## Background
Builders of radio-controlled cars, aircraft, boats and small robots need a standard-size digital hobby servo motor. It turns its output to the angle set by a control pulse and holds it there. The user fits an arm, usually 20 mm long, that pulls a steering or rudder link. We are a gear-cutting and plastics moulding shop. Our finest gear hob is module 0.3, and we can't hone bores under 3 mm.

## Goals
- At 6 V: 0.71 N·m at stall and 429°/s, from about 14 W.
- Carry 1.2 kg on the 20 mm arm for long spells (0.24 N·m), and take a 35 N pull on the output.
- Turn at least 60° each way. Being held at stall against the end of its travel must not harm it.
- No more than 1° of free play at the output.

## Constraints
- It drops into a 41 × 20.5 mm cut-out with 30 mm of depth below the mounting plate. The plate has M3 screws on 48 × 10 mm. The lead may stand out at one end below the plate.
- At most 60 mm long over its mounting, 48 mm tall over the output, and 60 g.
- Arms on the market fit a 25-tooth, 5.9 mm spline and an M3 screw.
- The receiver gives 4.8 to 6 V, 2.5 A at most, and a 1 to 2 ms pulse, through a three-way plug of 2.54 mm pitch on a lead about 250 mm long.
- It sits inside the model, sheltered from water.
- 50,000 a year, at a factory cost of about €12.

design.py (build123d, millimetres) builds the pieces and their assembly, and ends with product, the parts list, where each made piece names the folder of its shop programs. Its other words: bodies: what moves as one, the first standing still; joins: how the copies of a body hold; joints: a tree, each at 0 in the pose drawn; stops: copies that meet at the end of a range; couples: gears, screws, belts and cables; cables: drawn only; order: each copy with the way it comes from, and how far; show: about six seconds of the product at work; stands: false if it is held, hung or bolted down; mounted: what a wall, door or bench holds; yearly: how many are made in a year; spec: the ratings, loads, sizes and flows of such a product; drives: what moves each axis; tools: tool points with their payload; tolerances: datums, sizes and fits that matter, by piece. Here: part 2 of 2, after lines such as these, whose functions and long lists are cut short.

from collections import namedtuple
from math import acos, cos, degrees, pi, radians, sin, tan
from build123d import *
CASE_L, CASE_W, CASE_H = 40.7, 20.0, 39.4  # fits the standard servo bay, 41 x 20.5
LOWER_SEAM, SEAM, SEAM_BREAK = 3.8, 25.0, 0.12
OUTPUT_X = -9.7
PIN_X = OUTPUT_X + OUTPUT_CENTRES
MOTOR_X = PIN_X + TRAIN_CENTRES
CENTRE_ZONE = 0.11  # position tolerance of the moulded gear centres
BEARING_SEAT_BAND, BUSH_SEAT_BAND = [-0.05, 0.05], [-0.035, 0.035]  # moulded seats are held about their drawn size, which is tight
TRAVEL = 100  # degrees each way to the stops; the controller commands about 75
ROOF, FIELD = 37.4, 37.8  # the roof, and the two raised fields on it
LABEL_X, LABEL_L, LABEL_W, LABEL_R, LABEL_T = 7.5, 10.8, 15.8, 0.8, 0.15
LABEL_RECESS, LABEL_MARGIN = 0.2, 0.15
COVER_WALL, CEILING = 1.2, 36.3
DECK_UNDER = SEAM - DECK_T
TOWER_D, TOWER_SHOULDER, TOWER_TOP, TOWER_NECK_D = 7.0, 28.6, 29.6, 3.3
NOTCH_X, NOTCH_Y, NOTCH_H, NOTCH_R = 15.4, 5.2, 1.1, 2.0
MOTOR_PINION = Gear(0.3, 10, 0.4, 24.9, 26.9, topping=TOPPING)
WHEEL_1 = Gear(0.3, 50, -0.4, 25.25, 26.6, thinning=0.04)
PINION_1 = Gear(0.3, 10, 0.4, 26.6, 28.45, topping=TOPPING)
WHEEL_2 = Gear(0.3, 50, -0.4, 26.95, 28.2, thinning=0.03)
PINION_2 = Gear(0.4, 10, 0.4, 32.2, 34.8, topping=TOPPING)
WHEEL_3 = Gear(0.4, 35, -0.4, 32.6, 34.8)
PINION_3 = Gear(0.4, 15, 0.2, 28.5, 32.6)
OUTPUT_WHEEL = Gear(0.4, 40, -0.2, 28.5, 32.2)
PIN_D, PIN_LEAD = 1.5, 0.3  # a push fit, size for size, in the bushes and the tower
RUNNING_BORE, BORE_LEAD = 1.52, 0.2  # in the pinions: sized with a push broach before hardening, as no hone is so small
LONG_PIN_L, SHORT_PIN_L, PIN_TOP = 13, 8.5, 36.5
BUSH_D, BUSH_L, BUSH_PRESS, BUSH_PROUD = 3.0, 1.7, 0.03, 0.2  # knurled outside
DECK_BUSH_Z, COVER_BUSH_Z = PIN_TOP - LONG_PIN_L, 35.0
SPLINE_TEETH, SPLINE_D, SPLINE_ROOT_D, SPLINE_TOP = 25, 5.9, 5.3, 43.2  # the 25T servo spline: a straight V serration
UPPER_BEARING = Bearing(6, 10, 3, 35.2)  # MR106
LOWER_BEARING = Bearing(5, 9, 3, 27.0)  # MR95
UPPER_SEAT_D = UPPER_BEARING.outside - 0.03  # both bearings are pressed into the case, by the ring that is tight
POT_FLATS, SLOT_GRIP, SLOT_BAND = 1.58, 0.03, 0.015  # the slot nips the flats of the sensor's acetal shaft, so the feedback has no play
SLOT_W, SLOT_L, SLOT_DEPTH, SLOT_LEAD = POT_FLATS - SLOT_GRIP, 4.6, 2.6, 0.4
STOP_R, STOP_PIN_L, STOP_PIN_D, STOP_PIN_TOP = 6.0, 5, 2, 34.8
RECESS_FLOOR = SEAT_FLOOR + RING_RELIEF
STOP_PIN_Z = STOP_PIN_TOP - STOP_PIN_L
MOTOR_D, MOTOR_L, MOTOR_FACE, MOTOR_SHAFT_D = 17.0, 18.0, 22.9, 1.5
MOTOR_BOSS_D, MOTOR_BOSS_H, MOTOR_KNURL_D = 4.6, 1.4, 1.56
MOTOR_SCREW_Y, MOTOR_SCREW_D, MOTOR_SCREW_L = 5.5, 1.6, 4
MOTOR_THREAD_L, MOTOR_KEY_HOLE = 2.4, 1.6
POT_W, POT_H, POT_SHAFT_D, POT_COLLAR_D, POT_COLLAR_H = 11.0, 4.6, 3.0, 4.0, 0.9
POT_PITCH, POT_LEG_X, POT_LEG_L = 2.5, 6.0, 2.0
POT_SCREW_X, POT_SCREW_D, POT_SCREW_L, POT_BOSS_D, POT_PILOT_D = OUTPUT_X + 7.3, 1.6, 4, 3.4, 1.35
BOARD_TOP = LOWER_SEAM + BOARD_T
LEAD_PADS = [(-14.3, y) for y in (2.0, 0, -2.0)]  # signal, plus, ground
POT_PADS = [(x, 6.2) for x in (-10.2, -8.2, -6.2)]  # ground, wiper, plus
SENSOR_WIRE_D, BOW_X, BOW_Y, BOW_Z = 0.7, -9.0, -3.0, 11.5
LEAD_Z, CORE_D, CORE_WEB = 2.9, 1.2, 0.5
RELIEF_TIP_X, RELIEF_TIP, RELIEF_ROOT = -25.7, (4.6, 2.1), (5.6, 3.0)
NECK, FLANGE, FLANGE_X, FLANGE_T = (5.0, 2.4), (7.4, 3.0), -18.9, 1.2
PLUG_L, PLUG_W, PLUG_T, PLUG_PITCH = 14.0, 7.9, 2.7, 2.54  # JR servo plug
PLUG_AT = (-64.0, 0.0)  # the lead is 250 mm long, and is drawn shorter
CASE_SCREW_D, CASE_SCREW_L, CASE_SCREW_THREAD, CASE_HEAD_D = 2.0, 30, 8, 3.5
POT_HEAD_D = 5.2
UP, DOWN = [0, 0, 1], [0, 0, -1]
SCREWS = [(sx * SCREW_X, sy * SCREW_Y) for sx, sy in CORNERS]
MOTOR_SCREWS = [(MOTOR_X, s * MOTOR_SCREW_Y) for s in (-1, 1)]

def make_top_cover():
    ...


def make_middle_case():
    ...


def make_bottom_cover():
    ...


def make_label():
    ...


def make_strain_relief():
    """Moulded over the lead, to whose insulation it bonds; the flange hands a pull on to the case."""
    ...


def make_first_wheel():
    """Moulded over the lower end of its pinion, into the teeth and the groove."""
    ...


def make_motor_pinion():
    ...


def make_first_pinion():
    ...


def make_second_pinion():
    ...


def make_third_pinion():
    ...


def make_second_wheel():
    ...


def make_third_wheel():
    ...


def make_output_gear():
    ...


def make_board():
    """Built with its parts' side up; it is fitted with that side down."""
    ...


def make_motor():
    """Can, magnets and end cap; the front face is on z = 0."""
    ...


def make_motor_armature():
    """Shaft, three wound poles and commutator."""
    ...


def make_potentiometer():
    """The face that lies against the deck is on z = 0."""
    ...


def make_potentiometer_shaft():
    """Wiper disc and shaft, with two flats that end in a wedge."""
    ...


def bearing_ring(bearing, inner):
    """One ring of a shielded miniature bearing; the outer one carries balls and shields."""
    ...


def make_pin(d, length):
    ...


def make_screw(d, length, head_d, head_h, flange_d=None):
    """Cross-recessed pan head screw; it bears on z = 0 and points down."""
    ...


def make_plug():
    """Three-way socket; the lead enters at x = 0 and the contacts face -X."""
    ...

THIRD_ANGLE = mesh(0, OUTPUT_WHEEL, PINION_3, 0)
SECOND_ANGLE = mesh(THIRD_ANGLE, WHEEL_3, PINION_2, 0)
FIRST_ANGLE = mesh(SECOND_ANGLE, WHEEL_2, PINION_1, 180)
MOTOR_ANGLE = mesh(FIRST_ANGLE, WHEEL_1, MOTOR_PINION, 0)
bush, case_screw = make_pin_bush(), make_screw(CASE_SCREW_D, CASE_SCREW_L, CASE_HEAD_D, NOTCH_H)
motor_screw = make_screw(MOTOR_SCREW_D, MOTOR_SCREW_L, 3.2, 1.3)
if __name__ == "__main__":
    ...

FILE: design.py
    assembly = Compound(children=[
        Location() * make_middle_case(),  # Middle case-1
        Location() * make_top_cover(),  # Top cover-1
        Location() * make_bottom_cover(),  # Bottom cover-1
        Location((LABEL_X, 0, FIELD - LABEL_RECESS)) * make_label(),  # Label-1
        Location((0, 0, LEAD_Z)) * make_strain_relief(),  # Strain relief-1
        Location((*PLUG_AT, 0)) * make_plug(),  # Plug-1
        Location((0, 0, BOARD_TOP), (180, 0, 0)) * make_board(),  # Board-1
        Location((MOTOR_X, 0, MOTOR_FACE)) * make_motor(),  # Motor-1
        Location((MOTOR_X, 0, MOTOR_FACE)) * make_motor_armature(),  # Motor armature-1
        Location((MOTOR_X, 0, 0), MOTOR_ANGLE) * make_motor_pinion(),  # Motor pinion-1
        Location((PIN_X, 0, 0), FIRST_ANGLE) * make_first_wheel(),  # First wheel-1
        Location((PIN_X, 0, 0), FIRST_ANGLE) * make_first_pinion(),  # First pinion-1
        Location((MOTOR_X, 0, 0), SECOND_ANGLE) * make_second_wheel(),  # Second wheel-1
        Location((MOTOR_X, 0, 0), SECOND_ANGLE) * make_second_pinion(),  # Second pinion-1
        Location((PIN_X, 0, 0), THIRD_ANGLE) * make_third_wheel(),  # Third wheel-1
        Location((PIN_X, 0, 0), THIRD_ANGLE) * make_third_pinion(),  # Third pinion-1
        Location((OUTPUT_X, 0, 0)) * make_output_gear(),  # Output gear-1
        Location((OUTPUT_X - STOP_R, 0, STOP_PIN_Z)) * make_pin(STOP_PIN_D, STOP_PIN_L),  # Stop pin-1
        Location((OUTPUT_X, 0, UPPER_BEARING.z)) * bearing_ring(UPPER_BEARING, True),  # Upper bearing inner ring-1
        Location((OUTPUT_X, 0, UPPER_BEARING.z)) * bearing_ring(UPPER_BEARING, False),  # Upper bearing outer ring-1
        Location((OUTPUT_X, 0, LOWER_BEARING.z)) * bearing_ring(LOWER_BEARING, True),  # Lower bearing inner ring-1
        Location((OUTPUT_X, 0, LOWER_BEARING.z)) * bearing_ring(LOWER_BEARING, False),  # Lower bearing outer ring-1
        Location((OUTPUT_X, 0, DECK_UNDER)) * make_potentiometer(),  # Potentiometer-1
        Location((OUTPUT_X, 0, DECK_UNDER)) * make_potentiometer_shaft(),  # Potentiometer shaft-1
        Location((PIN_X, 0, PIN_TOP - LONG_PIN_L)) * make_pin(PIN_D, LONG_PIN_L),  # Middle pin-1
        Location((MOTOR_X, 0, PIN_TOP - SHORT_PIN_L)) * make_pin(PIN_D, SHORT_PIN_L),  # Short pin-1
        Location((PIN_X, 0, DECK_BUSH_Z)) * bush,  # Pin bush-1
        Location((PIN_X, 0, COVER_BUSH_Z + BUSH_L), (180, 0, 0)) * bush,  # Pin bush-2
        Location((MOTOR_X, 0, COVER_BUSH_Z + BUSH_L), (180, 0, 0)) * bush,  # Pin bush-3
        *[Location((x, y, SEAM)) * motor_screw for x, y in MOTOR_SCREWS],  # Motor screw
        Location((POT_SCREW_X, 0, DECK_UNDER - POT_H), (180, 0, 0)) * make_screw(POT_SCREW_D, POT_SCREW_L, 3.2, 1.4, POT_HEAD_D),  # Sensor screw-1
        *[Location((x, y, NOTCH_H), (180, 0, 0)) * case_screw for x, y in SCREWS],  # Case screw
    ])


def lead_core(pad, place, colour):
    """One core of the flat lead, from its pad under the board through the relief to the plug."""
    y, out = place * CORE_D, [-1, 0, 0]
    points = [(pad[0], pad[1], LOWER_SEAM - CORE_D / 2), (FLANGE_X + FLANGE_T, y, LEAD_Z), (RELIEF_TIP_X, y, LEAD_Z),
              (-31, y, LEAD_Z + 0.3), (-40, y, 2.5), (-52, y, 1.7), (PLUG_AT[0] - 2, place * PLUG_PITCH, PLUG_T / 2)]
    return {"d": CORE_D, "finish": colour, "through": [["case", list(p), out] for p in points]}


def sensor_wire(pad, place, colour):
    """One wire from a leg of the potentiometer down to the board, with a bow of slack for lifting the board."""
    leg = [OUTPUT_X - POT_LEG_X, place * POT_PITCH, DECK_UNDER - POT_H - POT_LEG_L]
    bow = [BOW_X - place * POT_PITCH / 2, place * POT_PITCH + BOW_Y, BOW_Z]
    return {"d": SENSOR_WIRE_D, "finish": colour, "through": [["case", leg, DOWN], ["case", bow, [1, 0.5, -0.4]], ["case", [*pad, BOARD_TOP], DOWN]]}


CASE_FINISH = "#383a3d plastic"
MOTOR = "brushed DC motor 17 x 18 mm, 6 V, 18500 rpm, stall 4.9 mN m at 2.5 A, knurled 1.5 mm shaft"
POT = "servo potentiometer 5k, 11 mm, 220 degrees"
RATED, STALL, SPEED = 0.24, 0.71, 429


def forming_thread(d, length, start=0):
    return [{"male": True, "d": d, "pitch": -0.3 * d, "from": [0, 0, -start], "to": [0, 0, -length]}]


def turning(name, x, z):
    return {"name": name, "type": "hinge", "on": "case", "moves": name, "at": [x, 0, z], "axis": [0, 0, 1]}


def stage(follows, drive, pinion, wheel, between):
    return {"follows": follows, "drive": drive, "ratio": -wheel.teeth / pinion.teeth, "between": between}


product = {
    "name": "Digital hobby servo, standard size",
    "yearly": 50000,
    "pieces": {
        "Middle case": {"folder": "middle_case", "material": "PA6-GF30", "finish": CASE_FINISH},
        "Top cover": {"folder": "top_cover", "material": "PA6-GF30", "finish": CASE_FINISH},
        "Bottom cover": {"folder": "bottom_cover", "material": "PA6-GF30", "finish": CASE_FINISH},
        "Label": {"folder": "label", "material": "PET", "finish": "#f0a850 plastic"},
        "Strain relief": {"folder": "strain_relief", "material": "TPU", "finish": "black rubber"},
        "Board": {"folder": "board", "material": "FR4", "finish": "green plastic"},
        "Motor pinion": {"folder": "motor_pinion", "material": "brass C360", "finish": "brass"},
        "First wheel": {"folder": "first_wheel", "material": "acetal (POM)", "finish": "white plastic"},
        "First pinion": {"folder": "first_pinion", "material": "case-hardening steel 16MnCr5", "finish": "steel"},
        "Second wheel": {"folder": "second_wheel", "material": "brass C360", "finish": "brass"},
        "Second pinion": {"folder": "second_pinion", "material": "case-hardening steel 16MnCr5", "finish": "steel"},
        "Third wheel": {"folder": "third_wheel", "material": "brass C360", "finish": "brass"},
        "Third pinion": {"folder": "third_pinion", "material": "case-hardening steel 16MnCr5", "finish": "steel"},
        "Output gear": {"folder": "output_gear", "material": "brass C360", "finish": "brass"},
        "Pin bush": {"folder": "pin_bush", "material": "brass C360", "finish": "brass"},
        "Motor": {"bought": MOTOR, "material": "steel", "finish": "zinc steel", "grams": 11,
                  "threads": [{"male": False, "d": MOTOR_SCREW_D, "pitch": 0.35, "from": [0, y, 0], "to": [0, y, -MOTOR_THREAD_L]} for _, y in MOTOR_SCREWS]},
        "Motor armature": {"bought": MOTOR, "material": "steel", "finish": "copper", "grams": 5},
        "Potentiometer": {"bought": POT, "material": "PBT-GF30", "finish": "black plastic", "grams": 0.8},
        "Potentiometer shaft": {"bought": POT, "material": "acetal (POM)", "finish": "black plastic", "grams": 0.2},
        "Upper bearing inner ring": {"bought": "ball bearing MR106ZZ 6x10x3", "material": "steel", "finish": "steel", "grams": 0.2},
        "Upper bearing outer ring": {"bought": "ball bearing MR106ZZ 6x10x3", "material": "steel", "finish": "steel", "grams": 0.5},
        "Lower bearing inner ring": {"bought": "ball bearing MR95ZZ 5x9x3", "material": "steel", "finish": "steel", "grams": 0.18},
        "Lower bearing outer ring": {"bought": "ball bearing MR95ZZ 5x9x3", "material": "steel", "finish": "steel", "grams": 0.4},
        "Middle pin": {"bought": f"hardened and ground pin {PIN_D}x{LONG_PIN_L}, h5, 60 HRC", "material": "bearing steel 100Cr6", "finish": "steel", "grams": 0.18},
        "Short pin": {"bought": f"hardened and ground pin {PIN_D}x{SHORT_PIN_L}, h5, 60 HRC", "material": "bearing steel 100Cr6", "finish": "steel", "grams": 0.12},
        "Stop pin": {"bought": f"grooved pin DIN 1473 {STOP_PIN_D}x{STOP_PIN_L}", "material": "steel", "finish": "steel", "grams": 0.12},
        "Motor screw": {"bought": f"ISO7045 M1.6x{MOTOR_SCREW_L}"},  # set with thread lock
        "Sensor screw": {"bought": "thread-forming screw for plastics 1.6x4, flanged pan head, cross recess",
                         "material": "steel", "finish": "zinc steel", "grams": 0.2, "threads": forming_thread(POT_SCREW_D, POT_SCREW_L)},
        "Case screw": {"bought": "thread-forming screw for plastics 2x30, pan head, cross recess", "material": "steel", "finish": "zinc steel", "grams": 0.7,
                       "threads": forming_thread(CASE_SCREW_D, CASE_SCREW_L, CASE_SCREW_L - CASE_SCREW_THREAD)},
        "Plug": {"bought": "JR servo plug, 3 crimp sockets at 2.54 mm, 3 A", "material": "PBT-GF30", "finish": "black plastic", "grams": 0.5},
    },
    "bodies": {
        "case": ["Middle case-1"],
        "output": ["Output gear-1", "Stop pin-1", "Upper bearing inner ring-1", "Lower bearing outer ring-1", "Potentiometer shaft-1"],
        "third gear": ["Third wheel-1", "Third pinion-1"],
        "second gear": ["Second wheel-1", "Second pinion-1"],
        "first gear": ["First wheel-1", "First pinion-1"],
        "rotor": ["Motor armature-1", "Motor pinion-1"],
    },
    "joins": [
        ["Motor pinion-1", "Motor armature-1", "press"],
        ["First wheel-1", "First pinion-1", "overmould"],
        ["Second pinion-1", "Second wheel-1", "press"],
        ["Third pinion-1", "Third wheel-1", "press"],
        ["Stop pin-1", "Output gear-1", "press"],
        ["Upper bearing outer ring-1", "Top cover-1", "press"],
        ["Lower bearing inner ring-1", "Middle case-1", "press"],
        ["Pin bush-1", "Middle case-1", "press"],
        ["Pin bush-2", "Top cover-1", "press"],
        ["Pin bush-3", "Top cover-1", "press"],
        ["Board-1", "Motor-1", "solder"],
        ["Label-1", "Top cover-1", "glue"],
    ],
    "joints": [
        {**turning("output", OUTPUT_X, UPPER_BEARING.z), "range": [-TRAVEL, TRAVEL]},
        turning("third gear", PIN_X, PINION_3.high),
        turning("second gear", MOTOR_X, PINION_2.low),
        turning("first gear", PIN_X, WHEEL_1.high),
        turning("rotor", MOTOR_X, MOTOR_FACE),
    ],
    "stops": [{"joint": "output", "at": at, "between": ["Stop pin-1", "Top cover-1"]} for at in (-TRAVEL, TRAVEL)],
    "couples": [  # teeth and pins run in grease, which isn't drawn
        stage("third gear", "output", PINION_3, OUTPUT_WHEEL, ["Third pinion-1", "Output gear-1"]),
        stage("second gear", "third gear", PINION_2, WHEEL_3, ["Second pinion-1", "Third wheel-1"]),
        stage("first gear", "second gear", PINION_1, WHEEL_2, ["First pinion-1", "Second wheel-1"]),
        stage("rotor", "first gear", MOTOR_PINION, WHEEL_1, ["Motor pinion-1", "First wheel-1"]),
    ],
    "drives": [{"joint": "output", "by": ["Motor-1", "Motor armature-1"], "rated": RATED, "peak": STALL, "speed": SPEED, "brake": False}],
    "tools": [{"on": "Output gear-1", "at": [OUTPUT_X, 0, SPLINE_TOP], "payload_kg": 1.2}],  # the load hangs on the user's 20 mm arm, which isn't drawn
    # Supply: 4.8 to 6 V, 2.5 A at most, from the receiver by the red and brown cores to J1; the orange core brings the position pulse to U1.
    # 3.3 V rail: 10 mA from regulator U2, for controller U1 and the potentiometer.
    # Potentiometer: three soldered wires to the pads RV1; its wiper goes to U1's converter. R12 pulls an open wiper to 0 V, at which U1 switches the bridge off.
    # There is no brake or stop button: cutting the supply ends the drive.
    "cables": [
        *[lead_core(pad, place, colour) for pad, place, colour in zip(LEAD_PADS, (1, 0, -1), ("#f09a48 plastic", "#d0323c plastic", "#4a3a32 plastic"))],
        *[sensor_wire(pad, place, colour) for pad, place, colour in zip(POT_PADS, (1, 0, -1), ("brown plastic", "blue plastic", "red plastic"))],
    ],
    "order": [
        {"put": ["Middle case-1"]},
        {"put": ["Pin bush-1"], "from": UP, "travel": 10},
        {"put": ["Potentiometer-1", "Potentiometer shaft-1"], "from": DOWN, "travel": 32},  # set to its centre, with its wires soldered on
        {"put": ["Sensor screw-1"], "from": DOWN, "travel": 22},
        {"group": "motor", "steps": [{"put": ["Motor-1", "Motor armature-1"]}, {"put": ["Motor pinion-1"], "from": UP, "travel": 5}]},
        {"put": ["@motor"], "from": DOWN, "travel": 26},
        {"put": ["Motor screw-1", "Motor screw-2"], "from": UP, "travel": 12},
        {"put": ["Middle pin-1", "Short pin-1"], "from": UP, "travel": 15},
        {"group": "first gear", "steps": [{"put": ["First pinion-1"]}, {"put": ["First wheel-1"], "from": DOWN, "travel": 3}]},  # moulded on, from the gates' side
        {"put": ["@first gear"], "from": UP, "travel": 13},
        {"put": ["Lower bearing inner ring-1", "Lower bearing outer ring-1"], "from": UP, "travel": 11},  # pressed by its inner ring
        {"group": "second gear", "steps": [{"put": ["Second wheel-1"]}, {"put": ["Second pinion-1"], "from": UP, "travel": 5}]},
        {"put": ["@second gear"], "from": UP, "travel": 12},
        {"group": "output gear", "steps": [{"put": ["Output gear-1"]}, {"put": ["Stop pin-1"], "from": UP, "travel": 16}]},
        {"put": ["@output gear"], "from": UP, "travel": 12},  # pushed on the sensor's greased flats, with an anvil behind the sensor
        {"group": "third gear", "steps": [{"put": ["Third wheel-1"]}, {"put": ["Third pinion-1"], "from": DOWN, "travel": 5}]},
        {"put": ["@third gear"], "from": UP, "travel": 16},
        {"group": "top cover", "steps": [
            {"put": ["Top cover-1"]},
            {"put": ["Pin bush-2", "Pin bush-3"], "from": DOWN, "travel": 14},
            {"put": ["Upper bearing inner ring-1", "Upper bearing outer ring-1"], "from": DOWN, "travel": 15}]},  # pressed by its outer ring
        {"put": ["@top cover"], "from": UP, "travel": 20},
        {"put": ["Board-1"], "from": DOWN, "travel": 5},  # lead and sensor wires are soldered in beforehand, the motor's tabs now
        {"put": ["Strain relief-1"], "from": DOWN, "travel": 5},  # it comes moulded on the lead, and is seated now; neutral is then set through the board's test pads
        {"put": ["Bottom cover-1"], "from": DOWN, "travel": 8},
        {"put": [f"Case screw-{k}" for k in (1, 2, 3, 4)], "from": DOWN, "travel": 33},
        {"put": ["Label-1"], "from": UP, "travel": 8},
        {"put": ["Plug-1"], "from": UP, "travel": 5},  # it comes crimped on the lead
    ],
    "show": [
        {"move": {"output": 75}, "seconds": 1},
        {"move": {"output": -75}, "seconds": 1.5},
        {"move": {"output": 30}, "seconds": 0.8},
        {"move": {"output": -30}, "seconds": 0.5},
        {"move": {"output": 60}, "seconds": 1.2},
        {"move": {"output": 0}, "seconds": 1},
    ],
    "tolerances": {
        "Middle case": {"datums": [[0, CASE_W / 2 - COVER_WALL / 2, SEAM], [PIN_X, 0, DECK_BUSH_Z + BUSH_L / 2],
                                   [OUTPUT_X + LOWER_BEARING.bore / 2, 0, LOWER_BEARING.z + 1]],
                        "features": [{"at": [MOTOR_X, 0, TOWER_TOP - 0.5], "d": PIN_D, "position": CENTRE_ZONE},
                                     {"at": [MOTOR_X + MOTOR_BOSS_D / 2, 0, MOTOR_FACE + MOTOR_BOSS_H / 2], "position": CENTRE_ZONE},
                                     {"at": [PIN_X, 0, DECK_BUSH_Z + BUSH_L / 2], "d": BUSH_D - BUSH_PRESS, "size": BUSH_SEAT_BAND},
                                     {"at": [OUTPUT_X + LOWER_BEARING.bore / 2, 0, LOWER_BEARING.z + 1.5], "size": BEARING_SEAT_BAND}]},
        "Top cover": {"datums": [[0, CASE_W / 2 - COVER_WALL / 2, SEAM], [PIN_X, 0, COVER_BUSH_Z + BUSH_L / 2],
                                 [OUTPUT_X + UPPER_SEAT_D / 2, 0, UPPER_BEARING.z + 1]],
                      "features": [{"at": [OUTPUT_X, 0, COVER_BUSH_Z + BUSH_L / 2], "d": UPPER_SEAT_D, "size": BEARING_SEAT_BAND, "position": CENTRE_ZONE},
                                   {"at": [PIN_X, 0, COVER_BUSH_Z + BUSH_L / 2], "d": BUSH_D - BUSH_PRESS, "size": BUSH_SEAT_BAND},
                                   {"at": [MOTOR_X, 0, COVER_BUSH_Z + BUSH_L / 2], "d": BUSH_D - BUSH_PRESS, "size": BUSH_SEAT_BAND, "position": CENTRE_ZONE}]},
        "Output gear": {"features": [{"at": [0, side * SLOT_W / 2, RECESS_FLOOR + SLOT_DEPTH / 2], "place": SLOT_BAND} for side in (-1, 1)]},
        "Pin bush": {"features": [{"at": [0, 0, BUSH_L / 2], "d": PIN_D, "size": "H9"}]},
        **{name: {"features": [{"at": [0, 0, (gear.low + gear.high) / 2], "d": RUNNING_BORE, "size": "H8"}]}
           for name, gear in (("First pinion", PINION_1), ("Second pinion", PINION_2), ("Third pinion", PINION_3))},
    },
    "stands": False,
    "mounted": ["Top cover-1"],  # screwed down by its ears
    "spec": {
        "grams": 49, "size": [None, CASE_W, SPLINE_TOP], "volts": 6, "watts": 14,
        "loads": [{"joint": "output", "newton_metres": STALL},
                  {"on": "Output gear-1", "newtons": 35, "way": [0, 1, 0], "at": [OUTPUT_X, 0, SPLINE_TOP - 1]}],
    },
}
